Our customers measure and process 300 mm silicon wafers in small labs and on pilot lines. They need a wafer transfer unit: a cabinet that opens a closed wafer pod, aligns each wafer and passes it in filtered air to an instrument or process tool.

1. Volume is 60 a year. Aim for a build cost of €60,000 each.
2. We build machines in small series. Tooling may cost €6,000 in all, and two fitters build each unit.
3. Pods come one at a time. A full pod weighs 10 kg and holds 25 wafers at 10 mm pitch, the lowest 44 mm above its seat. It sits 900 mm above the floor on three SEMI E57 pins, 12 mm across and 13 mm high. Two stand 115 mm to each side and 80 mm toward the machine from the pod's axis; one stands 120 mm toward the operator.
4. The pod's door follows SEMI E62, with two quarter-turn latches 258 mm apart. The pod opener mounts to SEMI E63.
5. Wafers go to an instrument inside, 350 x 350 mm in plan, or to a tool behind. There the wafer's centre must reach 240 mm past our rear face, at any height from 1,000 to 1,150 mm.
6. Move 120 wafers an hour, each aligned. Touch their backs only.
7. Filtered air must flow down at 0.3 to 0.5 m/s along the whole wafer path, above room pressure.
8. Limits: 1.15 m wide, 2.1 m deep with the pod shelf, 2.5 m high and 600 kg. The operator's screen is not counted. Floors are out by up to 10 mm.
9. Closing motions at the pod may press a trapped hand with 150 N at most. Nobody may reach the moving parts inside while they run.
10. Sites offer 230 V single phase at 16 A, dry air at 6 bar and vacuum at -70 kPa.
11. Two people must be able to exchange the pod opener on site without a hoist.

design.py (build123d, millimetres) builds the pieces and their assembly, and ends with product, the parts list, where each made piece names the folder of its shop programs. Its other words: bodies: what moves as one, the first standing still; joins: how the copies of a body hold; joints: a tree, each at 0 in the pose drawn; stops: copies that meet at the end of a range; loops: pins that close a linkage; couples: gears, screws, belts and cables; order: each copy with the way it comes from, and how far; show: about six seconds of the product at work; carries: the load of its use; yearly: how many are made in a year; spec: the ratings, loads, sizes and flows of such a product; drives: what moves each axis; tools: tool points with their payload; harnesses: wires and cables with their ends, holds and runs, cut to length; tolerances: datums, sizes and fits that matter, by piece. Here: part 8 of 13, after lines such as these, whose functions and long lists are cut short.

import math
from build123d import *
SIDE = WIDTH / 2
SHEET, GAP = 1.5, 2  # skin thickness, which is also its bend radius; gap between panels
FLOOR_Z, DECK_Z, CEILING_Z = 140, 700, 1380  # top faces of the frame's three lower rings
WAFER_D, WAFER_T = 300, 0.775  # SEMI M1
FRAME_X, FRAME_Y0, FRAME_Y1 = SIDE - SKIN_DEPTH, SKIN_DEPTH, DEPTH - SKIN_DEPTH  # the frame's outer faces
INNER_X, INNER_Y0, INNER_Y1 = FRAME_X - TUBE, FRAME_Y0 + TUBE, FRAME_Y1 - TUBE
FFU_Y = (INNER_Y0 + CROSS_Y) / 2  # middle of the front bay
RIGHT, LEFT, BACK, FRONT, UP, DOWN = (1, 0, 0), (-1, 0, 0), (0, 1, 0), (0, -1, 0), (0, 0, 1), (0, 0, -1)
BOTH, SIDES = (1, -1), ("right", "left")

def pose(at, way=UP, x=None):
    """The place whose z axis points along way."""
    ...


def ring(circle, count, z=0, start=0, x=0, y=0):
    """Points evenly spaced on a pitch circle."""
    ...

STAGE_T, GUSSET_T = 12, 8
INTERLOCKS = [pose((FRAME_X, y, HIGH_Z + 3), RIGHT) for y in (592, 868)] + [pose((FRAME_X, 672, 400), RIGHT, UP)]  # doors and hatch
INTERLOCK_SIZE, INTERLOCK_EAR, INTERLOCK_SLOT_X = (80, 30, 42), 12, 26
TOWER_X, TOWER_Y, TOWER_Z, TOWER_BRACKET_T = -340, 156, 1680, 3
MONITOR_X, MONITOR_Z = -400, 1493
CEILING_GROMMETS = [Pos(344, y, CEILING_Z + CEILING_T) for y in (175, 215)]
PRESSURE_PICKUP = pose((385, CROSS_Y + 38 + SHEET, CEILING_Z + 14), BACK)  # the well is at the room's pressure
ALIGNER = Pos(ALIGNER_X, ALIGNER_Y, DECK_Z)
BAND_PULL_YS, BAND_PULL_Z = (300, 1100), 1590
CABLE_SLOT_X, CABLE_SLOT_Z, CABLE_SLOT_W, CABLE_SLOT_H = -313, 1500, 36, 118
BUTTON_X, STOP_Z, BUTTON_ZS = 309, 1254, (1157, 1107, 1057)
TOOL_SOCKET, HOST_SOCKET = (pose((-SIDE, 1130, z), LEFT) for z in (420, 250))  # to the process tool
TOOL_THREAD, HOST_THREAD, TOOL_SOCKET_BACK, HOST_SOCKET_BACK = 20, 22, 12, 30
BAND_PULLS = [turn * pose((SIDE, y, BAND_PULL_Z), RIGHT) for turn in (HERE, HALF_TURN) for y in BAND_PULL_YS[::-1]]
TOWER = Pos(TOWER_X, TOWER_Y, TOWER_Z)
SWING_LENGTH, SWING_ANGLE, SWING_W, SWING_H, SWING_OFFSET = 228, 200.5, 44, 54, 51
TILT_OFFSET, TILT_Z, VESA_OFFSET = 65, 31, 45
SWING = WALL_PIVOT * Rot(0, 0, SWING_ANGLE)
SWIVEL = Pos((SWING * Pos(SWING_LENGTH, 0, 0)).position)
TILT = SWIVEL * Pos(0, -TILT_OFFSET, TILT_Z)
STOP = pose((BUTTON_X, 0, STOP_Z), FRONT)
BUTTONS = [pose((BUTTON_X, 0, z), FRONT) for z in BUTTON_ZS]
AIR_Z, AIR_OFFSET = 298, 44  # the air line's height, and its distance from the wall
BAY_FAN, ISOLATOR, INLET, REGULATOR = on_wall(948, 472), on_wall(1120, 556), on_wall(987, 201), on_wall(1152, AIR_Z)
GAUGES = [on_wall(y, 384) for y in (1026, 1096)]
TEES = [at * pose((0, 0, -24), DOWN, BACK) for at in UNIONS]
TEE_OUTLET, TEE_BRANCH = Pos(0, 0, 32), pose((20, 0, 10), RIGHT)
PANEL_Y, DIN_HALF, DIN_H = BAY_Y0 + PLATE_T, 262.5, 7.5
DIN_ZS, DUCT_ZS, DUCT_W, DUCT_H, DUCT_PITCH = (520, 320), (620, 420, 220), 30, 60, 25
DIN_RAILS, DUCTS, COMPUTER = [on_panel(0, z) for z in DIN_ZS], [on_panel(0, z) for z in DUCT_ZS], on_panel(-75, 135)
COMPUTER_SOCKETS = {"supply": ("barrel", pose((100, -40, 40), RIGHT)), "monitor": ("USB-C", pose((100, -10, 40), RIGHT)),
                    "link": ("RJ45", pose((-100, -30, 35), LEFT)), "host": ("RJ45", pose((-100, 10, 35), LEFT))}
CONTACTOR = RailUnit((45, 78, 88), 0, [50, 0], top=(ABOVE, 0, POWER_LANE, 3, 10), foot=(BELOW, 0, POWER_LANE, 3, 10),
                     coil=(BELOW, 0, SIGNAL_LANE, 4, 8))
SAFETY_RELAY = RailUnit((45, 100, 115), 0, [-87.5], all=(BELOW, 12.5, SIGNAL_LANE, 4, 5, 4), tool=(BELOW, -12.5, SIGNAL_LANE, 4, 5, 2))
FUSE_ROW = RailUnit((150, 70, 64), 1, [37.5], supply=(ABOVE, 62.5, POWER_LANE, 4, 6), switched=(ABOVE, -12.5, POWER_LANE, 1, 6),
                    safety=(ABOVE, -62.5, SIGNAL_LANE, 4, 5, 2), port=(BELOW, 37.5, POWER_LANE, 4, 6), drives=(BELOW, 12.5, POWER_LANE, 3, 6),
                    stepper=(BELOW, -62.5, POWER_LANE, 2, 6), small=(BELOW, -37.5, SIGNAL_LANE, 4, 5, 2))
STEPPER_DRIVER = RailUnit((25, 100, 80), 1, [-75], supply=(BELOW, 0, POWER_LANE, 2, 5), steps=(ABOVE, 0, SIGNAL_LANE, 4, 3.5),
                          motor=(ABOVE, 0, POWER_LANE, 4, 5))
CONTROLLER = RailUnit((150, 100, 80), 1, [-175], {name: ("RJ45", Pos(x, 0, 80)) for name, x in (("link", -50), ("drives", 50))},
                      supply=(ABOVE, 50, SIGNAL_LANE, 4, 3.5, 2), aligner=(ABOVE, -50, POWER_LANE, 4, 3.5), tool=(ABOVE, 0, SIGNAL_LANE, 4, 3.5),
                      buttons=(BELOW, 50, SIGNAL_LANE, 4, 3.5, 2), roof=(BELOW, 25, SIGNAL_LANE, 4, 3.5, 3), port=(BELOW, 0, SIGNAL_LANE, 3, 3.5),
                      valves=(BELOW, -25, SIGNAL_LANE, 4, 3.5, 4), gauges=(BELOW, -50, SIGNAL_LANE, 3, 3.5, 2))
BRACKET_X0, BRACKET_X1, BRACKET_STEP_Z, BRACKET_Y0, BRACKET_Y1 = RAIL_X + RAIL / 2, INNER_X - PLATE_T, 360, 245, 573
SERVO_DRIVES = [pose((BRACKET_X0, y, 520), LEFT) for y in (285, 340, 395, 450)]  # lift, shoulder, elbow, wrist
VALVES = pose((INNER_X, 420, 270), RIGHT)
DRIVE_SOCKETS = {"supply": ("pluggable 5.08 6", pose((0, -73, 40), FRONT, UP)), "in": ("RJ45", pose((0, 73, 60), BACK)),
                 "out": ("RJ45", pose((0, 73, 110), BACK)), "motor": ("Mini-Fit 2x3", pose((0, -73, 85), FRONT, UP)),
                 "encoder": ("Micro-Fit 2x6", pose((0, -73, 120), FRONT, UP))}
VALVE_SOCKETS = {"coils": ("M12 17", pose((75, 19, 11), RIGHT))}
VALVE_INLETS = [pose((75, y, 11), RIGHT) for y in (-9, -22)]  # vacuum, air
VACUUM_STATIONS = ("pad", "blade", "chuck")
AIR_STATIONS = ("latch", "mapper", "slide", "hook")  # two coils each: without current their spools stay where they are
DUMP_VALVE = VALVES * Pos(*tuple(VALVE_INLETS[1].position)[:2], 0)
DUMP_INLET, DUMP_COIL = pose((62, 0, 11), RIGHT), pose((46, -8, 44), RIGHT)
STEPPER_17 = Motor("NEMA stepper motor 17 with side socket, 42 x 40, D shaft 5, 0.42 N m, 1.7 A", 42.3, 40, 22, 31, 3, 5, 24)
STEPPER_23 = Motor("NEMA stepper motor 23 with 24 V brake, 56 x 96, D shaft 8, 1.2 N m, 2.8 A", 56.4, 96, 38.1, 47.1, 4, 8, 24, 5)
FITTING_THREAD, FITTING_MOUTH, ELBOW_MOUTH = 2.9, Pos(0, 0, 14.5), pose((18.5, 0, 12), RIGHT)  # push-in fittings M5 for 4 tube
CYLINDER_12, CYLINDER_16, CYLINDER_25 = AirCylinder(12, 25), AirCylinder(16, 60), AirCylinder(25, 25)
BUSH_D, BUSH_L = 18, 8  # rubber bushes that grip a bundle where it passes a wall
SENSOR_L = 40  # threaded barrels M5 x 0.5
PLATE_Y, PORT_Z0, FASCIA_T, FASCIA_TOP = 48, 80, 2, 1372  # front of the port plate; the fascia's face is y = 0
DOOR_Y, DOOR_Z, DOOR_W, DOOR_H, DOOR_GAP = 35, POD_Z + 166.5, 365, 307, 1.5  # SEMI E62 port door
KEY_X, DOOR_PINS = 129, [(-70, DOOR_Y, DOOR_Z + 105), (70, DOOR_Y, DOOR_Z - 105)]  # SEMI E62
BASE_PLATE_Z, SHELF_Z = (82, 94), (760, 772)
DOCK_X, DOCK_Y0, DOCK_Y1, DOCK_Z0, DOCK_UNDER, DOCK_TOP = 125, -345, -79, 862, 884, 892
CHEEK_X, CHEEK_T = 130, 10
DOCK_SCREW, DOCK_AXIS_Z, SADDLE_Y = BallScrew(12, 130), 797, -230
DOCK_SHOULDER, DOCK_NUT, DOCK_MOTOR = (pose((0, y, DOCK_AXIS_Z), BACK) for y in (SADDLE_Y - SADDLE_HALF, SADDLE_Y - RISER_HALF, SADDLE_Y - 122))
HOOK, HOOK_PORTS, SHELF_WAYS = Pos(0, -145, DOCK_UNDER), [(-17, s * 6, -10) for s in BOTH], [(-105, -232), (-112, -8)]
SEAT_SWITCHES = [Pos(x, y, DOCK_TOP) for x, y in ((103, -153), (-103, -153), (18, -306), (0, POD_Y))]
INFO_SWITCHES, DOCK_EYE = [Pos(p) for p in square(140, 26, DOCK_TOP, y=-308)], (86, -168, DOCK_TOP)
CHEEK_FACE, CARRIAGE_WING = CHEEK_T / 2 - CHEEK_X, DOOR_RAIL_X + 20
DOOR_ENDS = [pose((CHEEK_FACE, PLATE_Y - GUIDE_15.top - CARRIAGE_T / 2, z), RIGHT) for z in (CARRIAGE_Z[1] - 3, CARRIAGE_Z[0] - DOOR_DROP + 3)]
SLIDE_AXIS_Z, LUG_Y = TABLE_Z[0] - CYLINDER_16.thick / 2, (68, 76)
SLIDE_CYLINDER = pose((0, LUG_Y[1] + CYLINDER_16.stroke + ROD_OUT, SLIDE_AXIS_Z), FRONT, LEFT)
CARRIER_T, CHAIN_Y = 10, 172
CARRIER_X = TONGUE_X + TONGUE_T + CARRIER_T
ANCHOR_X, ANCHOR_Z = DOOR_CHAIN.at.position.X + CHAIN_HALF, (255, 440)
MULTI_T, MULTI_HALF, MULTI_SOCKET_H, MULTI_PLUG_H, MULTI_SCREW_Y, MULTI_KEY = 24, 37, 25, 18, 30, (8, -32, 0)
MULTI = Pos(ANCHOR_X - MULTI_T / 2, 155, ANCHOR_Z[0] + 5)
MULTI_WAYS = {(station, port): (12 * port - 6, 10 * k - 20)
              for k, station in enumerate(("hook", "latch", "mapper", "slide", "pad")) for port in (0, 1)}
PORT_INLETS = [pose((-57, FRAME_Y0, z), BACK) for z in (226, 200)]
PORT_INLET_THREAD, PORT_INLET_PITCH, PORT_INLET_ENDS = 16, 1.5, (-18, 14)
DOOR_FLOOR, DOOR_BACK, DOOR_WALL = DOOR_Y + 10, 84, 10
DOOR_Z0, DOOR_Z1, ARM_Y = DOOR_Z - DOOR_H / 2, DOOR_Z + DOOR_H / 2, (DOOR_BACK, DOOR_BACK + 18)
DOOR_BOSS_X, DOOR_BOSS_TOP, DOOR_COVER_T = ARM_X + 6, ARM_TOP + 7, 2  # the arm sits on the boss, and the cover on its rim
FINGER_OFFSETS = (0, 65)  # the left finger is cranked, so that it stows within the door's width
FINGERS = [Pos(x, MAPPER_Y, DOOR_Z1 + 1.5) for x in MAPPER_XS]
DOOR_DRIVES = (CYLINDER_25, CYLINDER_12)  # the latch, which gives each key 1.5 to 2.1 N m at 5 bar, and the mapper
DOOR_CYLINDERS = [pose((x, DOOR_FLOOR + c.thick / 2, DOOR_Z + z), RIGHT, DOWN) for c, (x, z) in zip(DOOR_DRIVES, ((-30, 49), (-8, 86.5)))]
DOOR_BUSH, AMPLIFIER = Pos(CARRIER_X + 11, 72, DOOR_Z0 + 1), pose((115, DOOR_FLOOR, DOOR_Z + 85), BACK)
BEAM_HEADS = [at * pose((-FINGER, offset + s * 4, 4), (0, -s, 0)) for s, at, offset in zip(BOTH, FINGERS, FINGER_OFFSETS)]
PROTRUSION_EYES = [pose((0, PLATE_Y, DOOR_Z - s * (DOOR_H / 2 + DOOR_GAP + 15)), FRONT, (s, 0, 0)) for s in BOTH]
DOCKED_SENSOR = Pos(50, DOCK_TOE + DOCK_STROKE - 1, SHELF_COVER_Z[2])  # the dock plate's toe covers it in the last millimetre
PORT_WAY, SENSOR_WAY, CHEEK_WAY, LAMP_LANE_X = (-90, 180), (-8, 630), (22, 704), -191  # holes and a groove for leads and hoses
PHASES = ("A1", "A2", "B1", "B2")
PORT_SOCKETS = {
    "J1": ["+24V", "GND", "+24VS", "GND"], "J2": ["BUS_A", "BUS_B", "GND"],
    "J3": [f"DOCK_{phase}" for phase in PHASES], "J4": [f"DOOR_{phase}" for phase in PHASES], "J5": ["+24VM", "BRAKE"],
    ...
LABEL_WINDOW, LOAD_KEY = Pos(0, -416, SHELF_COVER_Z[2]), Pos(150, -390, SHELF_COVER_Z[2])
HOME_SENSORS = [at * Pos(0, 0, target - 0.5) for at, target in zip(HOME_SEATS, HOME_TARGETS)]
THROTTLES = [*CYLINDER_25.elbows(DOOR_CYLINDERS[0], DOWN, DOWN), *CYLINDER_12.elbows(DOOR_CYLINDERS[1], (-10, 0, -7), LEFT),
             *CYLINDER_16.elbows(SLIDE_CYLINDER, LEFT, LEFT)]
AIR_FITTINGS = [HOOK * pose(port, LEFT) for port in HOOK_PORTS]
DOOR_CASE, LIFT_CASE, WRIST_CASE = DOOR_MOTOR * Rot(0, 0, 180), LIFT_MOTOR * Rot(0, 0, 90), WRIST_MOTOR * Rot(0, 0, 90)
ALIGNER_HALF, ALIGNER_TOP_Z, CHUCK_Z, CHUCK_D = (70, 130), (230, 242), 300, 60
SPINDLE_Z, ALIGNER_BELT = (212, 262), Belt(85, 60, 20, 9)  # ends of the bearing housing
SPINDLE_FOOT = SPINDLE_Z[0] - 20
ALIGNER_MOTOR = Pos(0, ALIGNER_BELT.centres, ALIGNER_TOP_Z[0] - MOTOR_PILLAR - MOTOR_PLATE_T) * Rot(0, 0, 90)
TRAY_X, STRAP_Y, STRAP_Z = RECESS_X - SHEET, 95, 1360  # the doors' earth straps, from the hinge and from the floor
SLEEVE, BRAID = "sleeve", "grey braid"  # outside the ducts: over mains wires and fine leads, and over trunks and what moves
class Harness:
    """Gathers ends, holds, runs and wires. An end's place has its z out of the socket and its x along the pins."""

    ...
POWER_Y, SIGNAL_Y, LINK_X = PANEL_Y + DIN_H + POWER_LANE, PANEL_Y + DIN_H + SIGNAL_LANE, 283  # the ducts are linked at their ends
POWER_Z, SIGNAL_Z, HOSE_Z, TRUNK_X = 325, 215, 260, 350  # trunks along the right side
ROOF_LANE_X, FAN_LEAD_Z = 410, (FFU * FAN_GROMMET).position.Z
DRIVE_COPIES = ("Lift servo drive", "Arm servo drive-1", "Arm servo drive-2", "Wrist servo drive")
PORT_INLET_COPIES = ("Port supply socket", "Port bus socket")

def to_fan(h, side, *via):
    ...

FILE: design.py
def wire_control():
    h = Harness("Control")
    h.terminals("relay", "Safety relay", SAFETY_RELAY, "all")
    h.terminals("fuses", "Fuse row", FUSE_ROW, "safety", "small")
    h.terminals("stepper", "Stepper driver", STEPPER_DRIVER, "steps")
    h.terminals("io", "Motion controller", CONTROLLER, "supply", "buttons", "roof", "port", "valves", "gauges")
    for k in (1, 2):
        h.terminals(f"K{k}", f"Contactor-{k}", CONTACTOR, "coil")
    z = DUCT_ZS[2]
    supply, video, link, out = (h.hold(key, (x, SIGNAL_Y, z), RIGHT) for key, x in (("computer", 53), ("video", 150), ("link", 265), ("out", 305)))
    h.duct(1, "K1 coil", "K2 coil", "relay all", "fuses safety", "stepper steps", "io supply",
           onward=[(LINK_X, SIGNAL_Y, DUCT_ZS[1]), h.lace("Electrical plate", (LINK_X, PANEL_Y, 360), BACK, UP, 5), (LINK_X, 875, 330),
                   (LINK_X, SIGNAL_Y, z), link])
    h.duct(2, "fuses small", "io buttons", "io roof", "io port", "io valves", "io gauges", onward=[supply, video, link, out])
    for fork, x, name in ((supply, 75, "supply"), (video, 125, "monitor")):
        key = h.plug(f"computer {name}", "Computer", COMPUTER, COMPUTER_SOCKETS[name])
        h.run(fork, (x, SIGNAL_Y, z), (x, *h.ends[key]["at"][1:]), key)
    # behind the utility tray
    h.run(out, (345, SIGNAL_Y, z), (417, 930, 280), h.tie("Utility tray", (TRAY_X, 930, 330), LEFT, UP, 9, "tray"), (414, 930, 380),
          h.end("bay fan", "Bay fan", "lead", BAY_FAN * pose((-18, -60, -14), FRONT)))
    for k, at in enumerate(GAUGES, 1):
        key = h.end(f"gauge {k}", f"Pressure switch-{k}", "JST XH 3", at * pose((0, 10, -30), DOWN), keyed="label")
        h.run("tray", (417, 930, 360), (370 - 10 * k, 950, 400), (370 - 10 * k, *h.ends[key]["at"][1:]), key)
    # along the right side, and up the front post
    riser = [h.tie("Front post", (415, INNER_Y0, z), BACK, UP, 16, f"post {z}") for z in (350, 660, 970, 1200)]
    x, y, _ = CEILING_GROMMETS[0].position
    h.run(out, (TRUNK_X, SIGNAL_Y, z), h.tie("Mid post", (INNER_X, 737, SIGNAL_Z), LEFT, BACK, 19, "mid"),
          h.lace("Drive bracket", (BRACKET_X1, 520, SIGNAL_Z), LEFT, BACK, 17),
          h.lace("Drive bracket", (BRACKET_X1, 280, SIGNAL_Z), LEFT, BACK, 17, "front"),
          (TRUNK_X - 2, 215, SIGNAL_Z), (415, 147, SIGNAL_Z + 25), *riser, (415, 147, 1235), (x, y, 1285), h.hold("roof", (x, y, 1405), UP),
          cover=BRAID)
    h.run("mid", (TRUNK_X, 690, SIGNAL_Z), (376, 610, 289), h.plug("valves", "Valve manifold", VALVES, VALVE_SOCKETS["coils"]))
    h.run("mid", (TRUNK_X, 680, SIGNAL_Z), (409, 610, 240), h.end("dump", "Dump valve", "spring", DUMP_VALVE * DUMP_COIL, pitch=3.5), cover=SLEEVE)
    for k, at in enumerate(INTERLOCKS, 1):
        h.end(f"interlock {k}", f"Door interlock-{k}", "spring", at * pose((0, INTERLOCK_SIZE[1] / 2, 10), BACK), pitch=3.5)
    h.run("mid", (TRUNK_X, 685, SIGNAL_Z), (420, 640, 260), (450, 635, 400), "interlock 3", cover=SLEEVE)
    h.run("front", (TRUNK_X - 2, 190, SIGNAL_Z), (320, 97, 190), (270, 97, 148), h.tie("Base front tube", (180, 93, FLOOR_Z), UP, RIGHT, 5),
          *h.port_plug(1, h.tie("Base front tube", (0, 93, FLOOR_Z), UP, RIGHT, 5), -160, 180))
    last = ["post 970", (415, 147, 990), (355, 150, 1000), (357, 90, 1010)]
    for key, copy, at, deep in (("reset", "Button switch-3", BUTTONS[2], 40), ("on", "Button switch-2", BUTTONS[1], 40),
                                ("off", "Button switch-1", BUTTONS[0], 40), ("stop", "Stop switch", STOP, 45)):
        z = at.position.Z
        fork = h.tie("Front post", (INNER_X, 90, z - 20), LEFT, UP, 7) if key in ("reset", "stop") else h.hold(f"to {key}", (357, 90, z - 20), UP)
        h.run(*last, fork, (357, 90, z), (BUTTON_X, 90, z), h.end(key, copy, "ferrule", at * pose((0, 0, -deep), DOWN), pitch=4.5), cover=BRAID)
        last = [fork]
    # over the ceiling: to the rear
    lane = [h.tie("Ceiling right tube", (ROOF_LANE_X, y, CEILING_Z), UP, BACK, 9, f"lane {y}") for y in (400, 545, 920, 1030)]
    h.run("roof", (x, y, 1440), (ROOF_LANE_X, 240, 1440), (ROOF_LANE_X, 295, 1390), *lane[:2], (ROOF_LANE_X, 790, 1400),
          h.hold("bulkhead", (ROOF_LANE_X, 842, 1400), BACK), cover=BRAID)
    h.run("bulkhead", *lane[2:], (ROOF_LANE_X, 1080, 1390), (425, 1080, BAND_PULL_Z),
          h.end("display", "Pressure display", "ferrule", BAND_PULLS[0] * pose((-20, 0, -42), DOWN), pitch=3.5))
    to_fan(h, -1, lane[0], (ROOF_LANE_X, FFU_Y - 3, 1390), (380, FFU_Y - 3, FAN_LEAD_Z))
    for k, (fork, at) in enumerate(zip((lane[1], "bulkhead"), INTERLOCKS), 1):
        h.run(fork, (ROOF_LANE_X, at.position.Y, h.holds[fork]["at"][2]), (434, at.position.Y, 1387), (450, at.position.Y, 1373), f"interlock {k}")
    # and to the tower and the monitor
    h.run("roof", (x, y, 1440), (330, 90, 1440), (270, 90, 1390), h.tie("Ceiling front tube", (220, 90, CEILING_Z), UP, RIGHT, 11),
          h.tie("Ceiling front tube", (-10, 90, CEILING_Z), UP, RIGHT, 11), h.tie("Ceiling front tube", (-240, 90, CEILING_Z), UP, RIGHT, 11, "left"))
    h.run("left", (-300, 90, 1390), (-348, 105, 1410), h.tie("Front left post", (-INNER_X, 115, 1510), RIGHT, UP, 6), (-357, 115, 1540),
          (TOWER_X, TOWER_Y, 1600), h.end("tower", "Tower pole", "spring", TOWER * pose((0, 0, -14), DOWN), pitch=2.5))
    arm = [h.tie("Swing arm", (SWING * Pos(x, 0, SWING_H - 5)).position, DOWN, SWING.x_axis.direction, 8) for x in (95, 135)]
    h.run("left", (-290, 90, 1390), (-345, 125, 1405), (-356, 130, 1470), h.tie("Front left post", (-INNER_X, 82, 1470), RIGHT, FRONT, 8, "slot"))
    h.free("slot", 330, (CABLE_SLOT_X - 5, 0, 1462), (MONITOR_X, -60, 1465), arm[0])
    h.run(*arm)
    h.free(arm[1], 230, SWIVEL.position + (0, 0, -35), h.end("monitor", "Monitor", "USB-C", TILT * pose((0, -VESA_OFFSET, -75), BACK)))
    h.free(arm[1], 230, SWIVEL.position + (12, 0, -45), h.end("monitor supply", "Monitor", "barrel", TILT * pose((20, -VESA_OFFSET, -85), BACK)))

    h.wires("fuses safety", "relay all", "0.5 mm2", 0.5, "+24V", "GND")
    h.wires("fuses safety", "io supply", "0.75 mm2", 1.5, "+24V", "GND")
    h.wires("relay all", "io supply", "0.5 mm2", 0.01, "SAFE", "RUN")  # the Off button asks for the guards: the axes park, and RUN drops
    h.wires("io supply", "stepper steps", "0.25 mm2", 0.02, "STEP", "DIR", "ENABLE", "GND")
    for k in (1, 2):
        h.wires("relay all", f"K{k} coil", "0.5 mm2", 0.2, f"COIL_{k}")
        h.wires("fuses safety", f"K{k} coil", "0.5 mm2", 0.2, "GND")
    chain = ["relay all", "interlock 3", "stop", "interlock 1", "interlock 2", "relay all"]
    h.nets.update({key: [f"STOP_{channel}{n}" for n in (k - 1, k) for channel in "AB"] + ["LOCK", "GND"] * (2 if k == 1 else 1)
                   for k, key in enumerate(chain) if key.startswith("interlock")})
    for k, (a, b) in enumerate(zip(chain, chain[1:])):
        h.wires(a, b, "0.5 mm2", 0.05, f"STOP_A{k}", f"STOP_B{k}")
    h.wires("relay all", "interlock 3", "0.34 mm2", 0.5, "LOCK")  # live while the machine runs, and for two seconds after a stop
    h.wires("fuses safety", "interlock 3", "0.34 mm2", 0.5, "GND")
    for k in (1, 2):
        h.wires("interlock 3", f"interlock {k}", "0.34 mm2", 0.2, "LOCK", "GND")
    h.nets.update(reset=["RESET_2", "RESET_3", "RESET_LAMP", "GND"], on=["+24V", "ON", "ON_LAMP", "GND"], off=["+24V", "OFF", "OFF_LAMP", "GND"])
    chain = ["relay all", "K2 coil", "K1 coil", "reset", "relay all"]
    for k, (a, b) in enumerate(zip(chain, chain[1:])):
        h.wires(a, b, "0.5 mm2", 0.05, f"RESET_{k}")
    for a, b, *nets in (("io buttons", "reset", "RESET_LAMP", "GND"), ("io buttons", "on", "+24V", "ON", "ON_LAMP"),
                        ("io buttons", "off", "OFF", "OFF_LAMP"), ("reset", "on", "GND"), ("on", "off", "+24V", "GND")):
        h.wires(a, b, "0.25 mm2", 0.05, *nets)
    h.cable("io roof", "tower", "5x0.34 cable", 0.1, "RED", "AMBER", "GREEN", "BUZZER", "GND")
    h.cable("io roof", "fan", "3x0.25 cable", 0.01, "SPEED", "TACHO", "GND")
    h.cable("io roof", "display", "3x0.25 cable", 0.05, "+24V", "GND", "OVERPRESSURE")
    for key, net in (("gauge 1", "VACUUM_OK"), ("gauge 2", "AIR_OK")):
        h.cable("io gauges", key, "3x0.25 cable", 0.05, "+24V", "GND", net)
    h.cable("io valves", "valves", "16x0.08 cable", 0.1, *[f"{station.upper()}_{way}" for station in AIR_STATIONS for way in ("OUT", "IN")],
            *[f"{station.upper()}_RELEASE" for station in VACUUM_STATIONS], "GND", "+24V",
            *[f"{station.upper()}_HOLDS" for station in VACUUM_STATIONS])
    h.cable("io port", "port", "3x0.25 screened cable", 0.05, *PORT_SOCKETS["J2"])
    h.cable("fuses small", "computer supply", "2x0.5 cable", 1.7, "+24V", "GND")
    h.cable("fuses small", "monitor supply", "2x0.5 cable", 1.1, "+24V", "GND")
    h.wires("fuses small", "bay fan", "0.25 mm2", 0.2, "+24V", "GND")
    h.wires("fuses small", "dump", "0.5 mm2", 0.1, "+24VS", "GND")
    h.cable("computer monitor", "monitor", "grey active USB cable", 0.1, d=4.8)  # with redrivers in its plugs it reaches 5 m


def wire_network():
    h = Harness("Computer link")
    h.run(h.plug("computer", "Computer", COMPUTER, COMPUTER_SOCKETS["link"]), (-240, 905, 165), (-235, 1020, 200), (-225, 1020, DIN_ZS[1]),
          h.plug("controller", "Motion controller", CONTROLLER.places[0], CONTROLLER.sockets["link"]))
    h.cable("computer", "controller", "Cat6", d=5.5)
    h = Harness("Drive link 4")
    h.run(h.plug("controller", "Motion controller", CONTROLLER.places[0], CONTROLLER.sockets["drives"]), (-125, 1020, DIN_ZS[1]), (-125, 1020, 680),
          *[h.tie("Stage plate", (x, 1020, DECK_Z - STAGE_T), DOWN, RIGHT, 6) for x in (-75, 250)], (335, 1020, 680), (335, 900, 565),
          (357, 800, 555), h.tie("Mid post", (INNER_X, 737, 555), LEFT, BACK, 6), (357, 690, 555), (303, 610, 655),
          h.tie("Drive bracket", (BRACKET_X0, 540, 660), LEFT, BACK, 6), (307, 490, 660), (255, 450, 660),
          h.plug("drive", DRIVE_COPIES[3], SERVO_DRIVES[3], DRIVE_SOCKETS["in"]))
    h.cable("controller", "drive", "Cat6", d=5.5)
    for k in (2, 1, 0):
        h = Harness(f"Drive link {k + 1}")
        ends = [h.plug(key, DRIVE_COPIES[n], SERVO_DRIVES[n], DRIVE_SOCKETS[key]) for key, n in (("out", k + 1), ("in", k))]
        h.run("out", *[(*h.ends[key]["at"][:2], 655) for key in ends], "in")
        h.cable(*ends, "Cat6", d=5.5)


def wire_process_tool():
    """To the two sockets in the left lower panel."""
    def along_panel(h, socket, bundle):
        wall, (_, y, z) = SHEET - SIDE, socket.position
        tie = h.tie("Left lower panel", (wall, 975, z), RIGHT, BACK, bundle)
        x = h.holds[tie]["at"][0]
        return [(x, SIGNAL_Y, z), tie, (x, 1025, z), (-395, 1050, z), (-395, y, z), "socket"]

    h, back = Harness("Tool link"), TOOL_SOCKET * pose((0, 0, -TOOL_SOCKET_BACK), DOWN)
    h.terminals("relay", "Safety relay", SAFETY_RELAY, "tool")
    h.terminals("io", "Motion controller", CONTROLLER, "tool")
    h.end("socket", "Tool socket", "solder", back, pins={str(k): list((back * Pos(pin)).position) for k, pin in enumerate(ring(14, 12), 1)})
    h.duct(1, "relay tool", "io tool", way=-1, onward=along_panel(h, TOOL_SOCKET, 8))
    h.wires("relay tool", "socket", "0.5 mm2", 0.05, *[f"{loop}_{channel}{k}" for loop in ("TOOL_STOP", "OWN_STOP") for channel in "AB" for k in "01"])
    h.wires("io tool", "socket", "0.25 mm2", 0.05, "+24V", "GND", "SLIT_OPEN", "ARM_CLEAR")
    h = Harness("Host link")
    h.plug("computer", "Computer", COMPUTER, COMPUTER_SOCKETS["host"], keyed="colour")
    h.end("socket", "Host socket", "RJ45", HOST_SOCKET * pose((0, 0, -HOST_SOCKET_BACK), DOWN))
    h.run("computer", (-265, *h.ends["computer"]["at"][1:]), h.lace("Electrical plate", (-LINK_X, PANEL_Y, 185), BACK, UP, 6),
          (-LINK_X, PANEL_Y + 4, 220), (-330, SIGNAL_Y + 15, HOST_SOCKET.position.Z), *along_panel(h, HOST_SOCKET, 6))
    h.cable("computer", "socket", "Cat6", d=5.5)


def pipe_supplies():
    h = Harness("Air and vacuum")
    post = h.tie("Mid post", (INNER_X, 737, HOSE_Z), LEFT, BACK, 10)
    inlets = (("Valve manifold", VALVES * VALVE_INLETS[0], 355, 255), ("Dump valve", DUMP_VALVE * DUMP_INLET, 440, 190))
    for k, (tee, (copy, inlet, length, last)) in enumerate(zip(TEES, inlets), 1):
        x = 345 - 12 * k
        ends = h.end(f"tee {k}", f"Air tee-{k}", "fitting", tee * TEE_OUTLET), h.end(f"inlet {k}", copy, "fitting", inlet)
        h.free(ends[0], length, (x, tee.position.Y, AIR_Z), (x, 940, HOSE_Z + 12), (352, 820, HOSE_Z), post)
        h.free(post, last, (352, 680, HOSE_Z), (inlet.position.X, 600, inlet.position.Z), ends[1])
        h.hose(*ends, 8)
    for k, (tee, gauge) in enumerate(zip(TEES, GAUGES), 1):
        h, (_, y, z) = Harness(f"Gauge tube {k}"), gauge.position
        h.free(h.end("tee", f"Air tee-{k}", "fitting", tee * TEE_BRANCH), 110, (tee * TEE_BRANCH * Pos(0, 0, 16)).position, (366, y, z - 28),
               (366, y, z), h.end("gauge", f"Pressure switch-{k}", "fitting", gauge * pose((0, 0, -40), DOWN)))
        h.hose("tee", "gauge")
    h = Harness("Room pressure tube")  # the display's other port is open to the clean bay
    h.free(h.end("display", "Pressure display", "fitting", BAND_PULLS[0] * pose((15, 0, -50), DOWN)), 345, (385, 1115, BAND_PULL_Z),
           (385, 1100, 1387), h.tie("Ceiling right tube", (385, 1050, CEILING_Z), UP, BACK, 4), 135,
           h.tie("Ceiling right tube", (385, 920, CEILING_Z), UP, BACK, 4), 80,
           h.end("room", "Pressure pickup", "fitting", PRESSURE_PICKUP * Pos(0, 0, 14)))
    h.hose("display", "room")


def wire_aligner():
    def local(*points):
        return [ALIGNER.position + point for point in points]

    h, under = Harness("Aligner", "@aligner"), DECK_Z - STAGE_T
    h.terminals("stepper", "Stepper driver", STEPPER_DRIVER, "motor")
    h.terminals("io", "Motion controller", CONTROLLER, "aligner")
    pillar = h.hold("pillar", *local((41, 175, 95)), UP, tie="Aligner pillar-1", after="Aligner pillar-1")
    h.duct(1, "stepper motor", "io aligner", way=-1,
           onward=[(-LINK_X, POWER_Y, DUCT_ZS[1]), h.lace("Electrical plate", (-LINK_X, PANEL_Y, 540), BACK, UP, 11), (-LINK_X, 881, 600),
                   (-250, 960, 677), h.tie("Stage plate", (-225, 1060, under), DOWN, BACK, 11),
                   *local((0, 103, -23), (0, 103, 40), (41, 175, 58)), pillar])
    h.run(pillar, *local((41, 175, 130), (61, 120, 151), (61, ALIGNER_BELT.centres, 151)),
          h.end("motor", "Stepper motor-2", "JST XH 4", ALIGNER * ALIGNER_MOTOR * STEPPER_17.sockets[0], after="Aligner pillar-1"))
    h.run(pillar, *local((41, 175, 130), (0, WAFER_D / 2, 190)),
          h.end("sensor", "Edge sensor", "lead", ALIGNER * pose((0, WAFER_D / 2, ALIGNER_TOP_Z[1]), DOWN)))
    h.cable("stepper motor", "motor", "4x0.34 cable", 1.7, *[f"ALIGNER_{phase}" for phase in PHASES])
    h.cable("io aligner", "sensor", "4x0.25 screened cable", 0.1, "+24V", "GND", "EDGE_A", "EDGE_B")
    h = Harness("Chuck vacuum", "@aligner")
    start = h.lace("Drive bracket", (INNER_X, 550, 175), RIGHT, BACK, 4)
    valve, post = h.valve("chuck", 0, 160, start), h.tie("Mid post", (INNER_X, 737, 175), LEFT, BACK, 4)
    tray = [h.tie("Utility tray", (TRAY_X, 810, z), LEFT, UP, 4) for z in (260, 460)]
    stage = [h.tie("Stage plate", (x, y, under), DOWN, along, 4)
             for x, y, along in ((350, 1060, BACK), (240, 1146, RIGHT), (50, 1146, RIGHT), (-140, 1146, RIGHT))]
    h.free(start, 195, (372, 600, 175), (358, 690, 175), post, 195, (358, 790, 175), (419, 810, 200), tray[0], 210, tray[1],
           420, (419, 810, 490), (345, 850, 600), (350, 960, 665), stage[0], 165, (340, 1130, 681), stage[1], 200, stage[2], 200, stage[3],
           330, *local((0, 91, -19), (0, 91, 50), (0, 0, 90)),
           h.end("union", "Rotary union", "fitting", ALIGNER * pose((0, 0, SPINDLE_FOOT - 32), DOWN), after="Aligner pillar-1"))
    h.hose(valve, "union")


def pipe_port():
    """The frame's half of the port's hoses: from the valves to the plug of the multi-coupling."""
    h = Harness("Port hoses")
    start, post = h.tie("Drive bracket", (INNER_X, 290, 190), RIGHT, BACK, 15), h.tie("Base front tube", (290, INNER_Y0, 90), BACK, RIGHT, 15)
    h.free(start, 250, (368, 215, 185), (340, 155, 105), post, cover=BRAID)
    fork = h.hold("fork", (*tuple(MULTI.position)[:2], 165), UP)
    h.free(post, 195, (185, 153, 98), fork, cover=BRAID)
    for station, length, tail in (("latch", 114, 80), ("mapper", 133, 79), ("slide", 152, 80), ("hook", 171, 83), ("pad", 190, 83)):
        for port in (0, 1):
            plug = h.end(f"plug {station} {port + 1}", "Hose plug", "fitting", MULTI * pose((*MULTI_WAYS[station, port], -MULTI_PLUG_H), DOWN))
            h.free(fork, tail, plug)
            h.hose(h.valve(station, port, length, start), plug)


def cheek_tie(h, y, z, bundle, key=None):
    return h.lace("Left cheek", (CHEEK_FACE, y, z), RIGHT, UP, bundle, key)


def sensor_end(h, key, copy, at):
    return h.end(key, copy, "lead", at * pose((0, 0, -SENSOR_L), DOWN))

def wire_port():
    """What stands still in the load port."""
    shelf, (front_way, rear_way) = SHELF_Z[1], SHELF_WAYS
    for k, (name, ref, kind, amps, y, bundle, high) in enumerate((("Port supply", "J1", "4x0.5 cable", 3, -63, 7, 60),
                                                                  ("Port bus", "J2", "3x0.25 screened cable", 0.05, -39, 5, 72))):
        h, back = Harness(name, "Door bearing"), PORT_INLETS[k] * pose((0, 0, PORT_INLET_ENDS[0]), DOWN)
        (x, _, z), tie = back.position, cheek_tie(h, y, 290, bundle)
        lane = h.holds[tie]["at"][0]
        h.run(h.end("socket", PORT_INLET_COPIES[k], "solder", back, pitch=2.5), (x, -5, z), (lane, y, z), tie, (lane, y, 320),
              *h.socket(ref, DOWN, high))
        h.cable("socket", ref, kind, amps, *PORT_SOCKETS[ref])
    h = Harness("Dock motor lead", "Door bearing")
    h.run(h.end("motor", "Stepper motor-1", "JST XH 4", DOCK_MOTOR * STEPPER_17.sockets[0]), (0, -386, 842), (-60, -380, 842), (-95, -350, shelf + 7),
          h.lace("Shelf plate", (-95, -300, shelf), UP, BACK, 4), (-95, front_way[1], shelf + 7), (-95, front_way[1], 720), (-118, -110, 680),
          cheek_tie(h, -110, 620, 4), (-118, -110, 595), *h.socket("J3", UP), cover="twisted")
    h.wires("motor", "J3", "AWG22", 1.7, *PORT_SOCKETS["J3"])

    h = Harness("Door motor lead", "Door bearing")
    tie = cheek_tie(h, -95, 340, 5)
    h.run(h.end("motor", "Door motor", "Micro-Fit 2x3", DOOR_CASE * STEPPER_23.sockets[0]), (-70, -53, 290), (-117, -95, 305), tie)
    for ref, amps in (("J4", 2.8), ("J5", 0.25)):
        h.run(tie, (-117, -95, 360), *h.socket(ref, DOWN))
        h.wires("motor", ref, "AWG22", amps, *PORT_SOCKETS[ref])

    h = Harness("Dock home lead", "Door bearing")
    h.run(sensor_end(h, "sensor", "Home sensor-1", HOME_SENSORS[0]), (-35, SADDLE_Y - 20, 725), (-119, -60, 670), cheek_tie(h, -60, 620, 3),
          (-119, -60, 595), *h.socket("J6", UP))
    h.cable("sensor", "J6", "3x0.14 cable", 0.02, *PORT_SOCKETS["J6"], d=3)

    h, (y, z), outside = Harness("Door sensor leads", "Door bearing"), SENSOR_WAY, CHEEK_FACE - CHEEK_T
    fork, tie = h.hold("fork", (outside - 12, y, z), RIGHT), cheek_tie(h, y, 585, 6)
    up, down = ((at * Pos(0, 0, -42)).position for at in DOOR_ENDS)
    h.run(sensor_end(h, "up", "Home sensor-2", HOME_SENSORS[1]), up, (outside - 38, y, z), fork)
    h.run(sensor_end(h, "down", "Home sensor-5", HOME_SENSORS[4]), down, down + (0, 0, 40), (outside - 6.5, y, 340),
          *[h.lace("Left cheek", (outside, y, high), LEFT, UP, 3) for high in (380, 530)], (outside - 6.5, y, 560), (outside - 38, y, 595),
          (outside - 38, y, z), fork)
    h.run(fork, (-117, y, z), tie)
    h.run(h.end("eye", "Protrusion sensor", "lead", PROTRUSION_EYES[0] * pose((0, -6, 4), FRONT)), (0, PLATE_Y - 4, 810),
          h.tie("Port plate", (-60, PLATE_Y, 810), FRONT, RIGHT, 3), (rear_way[0], PLATE_Y - 6.5, 810), (rear_way[0], rear_way[1] + 5, 810),
          (rear_way[0], rear_way[1] + 5, 720), (-115, y, 670), tie)
    for key, ref in (("up", "J7"), ("down", "J13"), ("eye", "J12")):
        h.run(tie, (-117, y, 563), *h.socket(ref, BACK))
        h.cable(key, ref, "3x0.14 cable", 0.03, *PORT_SOCKETS[ref], d=3)

    h, (y, z) = Harness("Lamp lead", "@board cheek"), CHEEK_WAY
    groove = [h.tape("Port plate", (LAMP_LANE_X, PLATE_Y + 4, high), UP) for high in (1200, 980, 760)]
    h.ends["lamps"], h.nets["lamps"] = {"board": "Lamp board-1", "ref": "J1"}, PORT_SOCKETS["J11"]
    h.free("lamps", 240, (-160, 36, 1300), (-150, 40, 1340), (-175, 44, 1325), (-182, PLATE_Y + 1, 1303), (LAMP_LANE_X, PLATE_Y + 3, 1290), groove[0],
           cover="twisted")
    h.run(*groove, (LAMP_LANE_X, PLATE_Y + 3, 735), (-185, y, z), (-115, y, z), (-118, y + 5, z - 50), cheek_tie(h, y + 5, 540, 3),
          (-118, y + 5, 515), (-118, -10, 500), *h.socket("J11", BACK), cover=SLEEVE)
    h.wires("lamps", "J11", "AWG26", 0.1, *PORT_SOCKETS["J11"])

    h = Harness("Shelf cover leads", "Door bearing")
    side, rear = h.lace("Shelf plate", (110, -280, shelf), UP, BACK, 2), h.lace("Shelf plate", (-40, rear_way[1], shelf), UP, RIGHT, 3)
    h.free(h.end("key", "Load key", "solder", LOAD_KEY * pose((0, 0, -24), DOWN), pitch=5), 225, (140, -390, 790), (90, -360, 785), side)
    h.free(sensor_end(h, "eye", "Docked sensor", DOCKED_SENSOR), 185, (55, 0, 790), (40, -45, 785), rear)
    h.run(side, h.lace("Shelf plate", (110, -110, shelf), UP, BACK, 2), (110, -70, shelf + 6), (0, rear_way[1], shelf + 6), rear,
          (*rear_way, shelf + 6), (*rear_way, 740), (-118, -36, 670), cheek_tie(h, -36, 620, 3), (-118, -36, 595), *h.socket("J10", UP),
          cover=SLEEVE)
    h.wires("key", "J10", "AWG26", 0.01, "+24VF", "LOAD_KEY")
    h.wires("eye", "J10", "AWG26", 0.02, "+24VF", "GND", "DOCKED")


def wire_dock():
    """Leads and the hook's hoses roll in a flat U beside the saddle, and climb beside the riser."""
    h, z, (x, y) = Harness("Dock", "@dock plate"), DOCK_UNDER - 13, SHELF_WAYS[0]
    h.after("Door bearing")
    ways = [h.coupling("hook", port) for port in (0, 1)]
    base = [h.tie("Port plate", (x, FRAME_Y0, PORT_WAY[1]), BACK, RIGHT, 7) for x in (85, -25)]
    for way in ways:
        h.free(way, 260, (h.ends[way]["at"][0], 128, 325), (128, 90, 315), (122, 78, 210), base[0])
    fork = h.hold("fork", (-116, -85, 625), UP)
    fixed, moving = h.tie("Shelf plate", (-112, -180, SHELF_Z[1]), UP, BACK, 8), h.tie("Dock saddle", (-37, -200, DOCK_AXIS_Z), UP, BACK, 8)
    cheek = [cheek_tie(h, *spot) for spot in ((-12, 250, 7), (-8, 430, 7), (-85, 665, 8))]
    h.free(base[0], 111, base[1], 205, (-70, 74, 180), (-98, 54, 180), (-104, 20, 184), cheek[0],
           181, cheek[1], 235, (-105, -8, 500), (-100, -70, 585), fork, 42, cheek[2])
    h.free(cheek[2], 275, (-112, -150, 710), (x, y, 735), (x, y, 770), fixed, cover=BRAID)
    h.free(fixed, 200, (-112, -150, 783), (-75, -115, 794), (-37, -150, 805), moving, cover=BRAID)
    h.run(fork, (-116, -85, 600), *h.socket("J8", UP), cover=BRAID)
    h.after("Air fitting-1")
    top, right, front = (h.tie("Dock plate", (*spot, DOCK_UNDER), DOWN, along, d)
                         for spot, along, d in (((-70, -205), BACK, 8), ((45, -187), RIGHT, 3), ((-35, -283), RIGHT, 2)))
    h.free(moving, 80, (-36, -238, 810), h.tie("Dock riser", (-24, -241, 842), LEFT, UP, 8),
           105, (-36, -243, 871), (-65, -240, 874), top, cover=BRAID)
    for k, (at, way, length) in enumerate(zip(AIR_FITTINGS, ways, (110, 95)), 1):
        h.free(top, length, (at * Pos(0, 0, 48)).position, h.end(f"actuator {k}", f"Air fitting-{k}", "fitting", at * FITTING_MOUTH))
        h.hose(way, f"actuator {k}")
    corner = h.hold("corner", (60, -260, z), BACK)
    h.run(top, (-70, -185, z), (-30, -187, z), right, (66, -187, z), (60, -230, z), corner, (60, -283, z), (-10, -283, z), front, cover=BRAID)
    last = "J8"
    for name, k, hold, point in (("Seat", 2, top, (-70, -180)), ("Seat", 4, top, (-70, -185)), ("Seat", 1, right, (70, -187)),
                                 ("Pad", 1, corner, (60, -278)), ("Pad", 2, corner, (58, -300)), ("Seat", 3, corner, (60, -283)),
                                 ("Pad", 3, front, (-55, -283)), ("Pad", 4, front, (-56, -283))):
        copy, at = (f"Seat switch-{k}", SEAT_SWITCHES[k - 1]) if name == "Seat" else (f"Info pad switch-{k}", INFO_SWITCHES[k - 1])
        key = h.end(f"{name.upper()}_{k}", copy, "solder", at * pose((0, 0, -16), DOWN), pitch=2.5)
        h.nets[key] = ["+24VF", key]
        h.run(hold, (*point, z - 2), at.position + (0, 0, -28), key)
        h.wires(last, key, "AWG26 PTFE", 0.05, "+24VF")
        h.wires("J8", key, "AWG26 PTFE", 0.01, key)
        last = key
    h.run(front, (-55, -283, z), (-45, -305, z), (0, -310, z), h.end("reader", "Tag reader", "solder", pose((0, -330, z), BACK), pitch=2.5))
    h.run(top, (-70, -185, z), (-30, -184, z), (0, -182, z),
          h.end("hook", "Hook actuator", "solder", HOOK * pose((0, -15, z - DOCK_UNDER), FRONT), pitch=2.5))
    h.wires(last, "hook", "AWG26 PTFE", 0.02, "+24VF")
    h.wires("J8", "hook", "AWG26 PTFE", 0.01, "CLAMPED", "RELEASED")
    h.wires("J8", "reader", "AWG26 PTFE", 0.1, *PORT_SOCKETS["J8"][:4])


def wire_port_door():
    """Through the drag chain to the door lift, and in a slack rise to the door."""
    h, (x, y, z), lane = Harness("Port door", "@port door"), DOOR_BUSH.position, THROTTLES[2].position.Y + ELBOW_MOUTH.position.Z
    h.after("@door slide")
    fixed, moving = h.tie("Chain anchor", (ANCHOR_X, CHAIN_Y, 391), LEFT, UP, 14), h.tie("Chain carrier", (CARRIER_X, CHAIN_Y, 583), RIGHT, UP, 14)
    rise = h.tie("Chain carrier", (CARRIER_X, 122, 642), RIGHT, UP, 12)
    ways = []
    for station, length in (("latch", 112), ("mapper", 109), ("slide", 107), ("pad", 107)):
        for port in (0, 1):
            ways.append(h.coupling(station, port))
            h.free(ways[-1], length, fixed)
    h.free(fixed, 405, moving, chain=True)
    h.free(moving, 170, (x, CHAIN_Y - 4, 556), (x, 147, 545), (x, 122, 570), rise)
    h.run(fixed, (148, CHAIN_Y, 360), (135, 67, 360), h.tie("Port plate", (135, FRAME_Y0, 300), BACK, UP, 3), (135, 67, 165),
          h.tie("Port plate", (0, FRAME_Y0, 165), BACK, RIGHT, 3), (-85, 67, 168), (-85, -10, 168), (-118, -36, 200), cheek_tie(h, -36, 250, 3),
          (-118, -30, 275), (-85, -7, 420), *h.socket("J9", BACK), cover=SLEEVE)
    for k, length in ((5, 210), (6, 225)):
        out = (THROTTLES[k - 1] * ELBOW_MOUTH * Pos(0, 0, 25)).position
        h.free(moving, length, (64, CHAIN_Y, 552), (10, out.Y, 555), out - (0, 0, 20), h.elbow(k))
    h.run(moving, (x, CHAIN_Y, 560), (35, CHAIN_Y, 560), (35, 245, 635), (0, 245, SLIDE_AXIS_Z),
          h.end("SHUT", "Slide cylinder", "solder", SLIDE_CYLINDER * pose((0, 0, -CYLINDER_16.length), DOWN), pitch=2))
    h.after("Beam amplifier")
    bush, inside = h.hold("bush", (x, y, z + BUSH_L / 2), UP, by="Cable bush-1"), h.tie("Port door", (0, y, DOOR_BOSS_TOP), UP, RIGHT, 11)
    h.free(rise, 315, bush, 160, (x - 5, y, z + 85), inside)
    left = h.tie("Port door", (DOOR_WALL - DOOR_W / 2, y, DOOR_Z + 15), RIGHT, UP, 8)
    h.free(inside, 230, (-130, y, DOOR_Z - 60), (-163, y, DOOR_Z - 30), left)
    for k, (hold, length, *points) in enumerate(((inside, 125, (-42, -40)), (inside, 150, (-70, -40)),
                                                 (left, 170, (-155, 52), (-90, 55), (-60, 65)), (left, 155, (-160, 65), (-125, 86))), 1):
        h.free(hold, length, *[(u, lane, DOOR_Z + v) for u, v in points], h.elbow(k))
    for k, (hold, length, *points) in enumerate(((left, 185, (-160, 75), (-130, 105), (-100, 105)),
                                                 (bush, 160, (95, -115), (115, -85), (85, -80))), 1):
        h.free(hold, length, *[(u, lane, DOOR_Z + v) for u, v in points],
               h.end(f"pin {k}", f"Door pin-{k}", "fitting", pose(Vector(DOOR_PINS[k - 1]) + (0, 18, 0), BACK)))
    for net, name, c, place in zip(("LATCHED", "STOWED"), ("Latch cylinder", "Mapper cylinder"), DOOR_DRIVES, DOOR_CYLINDERS):
        at = place * pose((0, 0, -c.length), DOWN)
        h.run(inside, (-100, lane, DOOR_Z - 55), (-100, lane, DOOR_Z + 35), (-100, *list(at.position)[1:]), h.end(net, name, "solder", at, pitch=2))
    h.run(bush, (x, y, z + 30), (100, lane, DOOR_Z - 20), (100, lane, DOOR_Z + 35), (115, DOOR_FLOOR + 5, DOOR_Z + 50),
          h.end("amplifier", "Beam amplifier", "spring", AMPLIFIER * pose((0, 16, 5), BACK), pitch=2.5))
    for way, end in zip(ways, [*[f"elbow {k}" for k in range(1, 7)], "pin 1", "pin 2"]):
        h.hose(way, end)
    far_ends = {"SHUT": "OPEN", "LATCHED": "UNLATCHED", "STOWED": "SWUNG_IN"}  # each cylinder reports both ends of its stroke
    h.nets.update({net: ["+24VF", net, far] for net, far in far_ends.items()}, amplifier=PORT_SOCKETS["J9"][:3])
    for a, b, *nets in (("J9", "SHUT", "+24VF"), ("SHUT", "amplifier", "+24VF"), ("J9", "amplifier", "GND", "WAFER"),
                        ("J9", "LATCHED", "+24VF"), ("LATCHED", "STOWED", "+24VF"), *[("J9", net, net, far) for net, far in far_ends.items()]):
        h.wires(a, b, "AWG26 flex", 0.05, *nets)
    for k, (s, at, head, offset) in enumerate(zip(BOTH, FINGERS, BEAM_HEADS, FINGER_OFFSETS), 1):
        h, (x, y, z), roof = Harness(f"Beam lead {k}", "Beam amplifier"), at.position, DOOR_Z1 - DOOR_WALL
        along, copy = (Vector(1, -1, 0).normalized(), "Cranked finger-1") if offset else (Vector(RIGHT), "Mapper finger-1")
        finger = h.hold("finger", Vector(x, y, z + 9) - along * 38, along, tie=copy)
        wall = h.tie("Port door", (x + 40, y + 0.5, roof), DOWN, RIGHT, 1.5)
        h.run(h.end("head", f"Beam head-{k}", "lead", head * Pos(0, 0, 8)), (head * Pos(0, 0, 16)).position,
              (x - 110, y + offset - s * 12, z + 11), (x - 90, y + offset, z + 10), (x - 65, y + offset, z + 9), finger)
        h.free(finger, 121, Vector(x, y, z + 12) - along * 4, (x, y, z), (x, y, z - 22), (x + 15, y + 3, z - 28), wall)
        socket = AMPLIFIER * pose((s * 15, -16, 5), FRONT)
        over = (socket * Pos(0, 0, 20)).position
        h.run(wall, (x + 60, y + 0.5, roof - 5.75), (x + 60, y + 6, over.Z), (over.X, y + 6, over.Z), over,
              h.end("amplifier", "Beam amplifier", "spring", socket, pitch=2.5))
        h.wires("head", "amplifier", "AWG30 PTFE", 0.02, f"BEAM_{k}A", f"BEAM_{k}B")
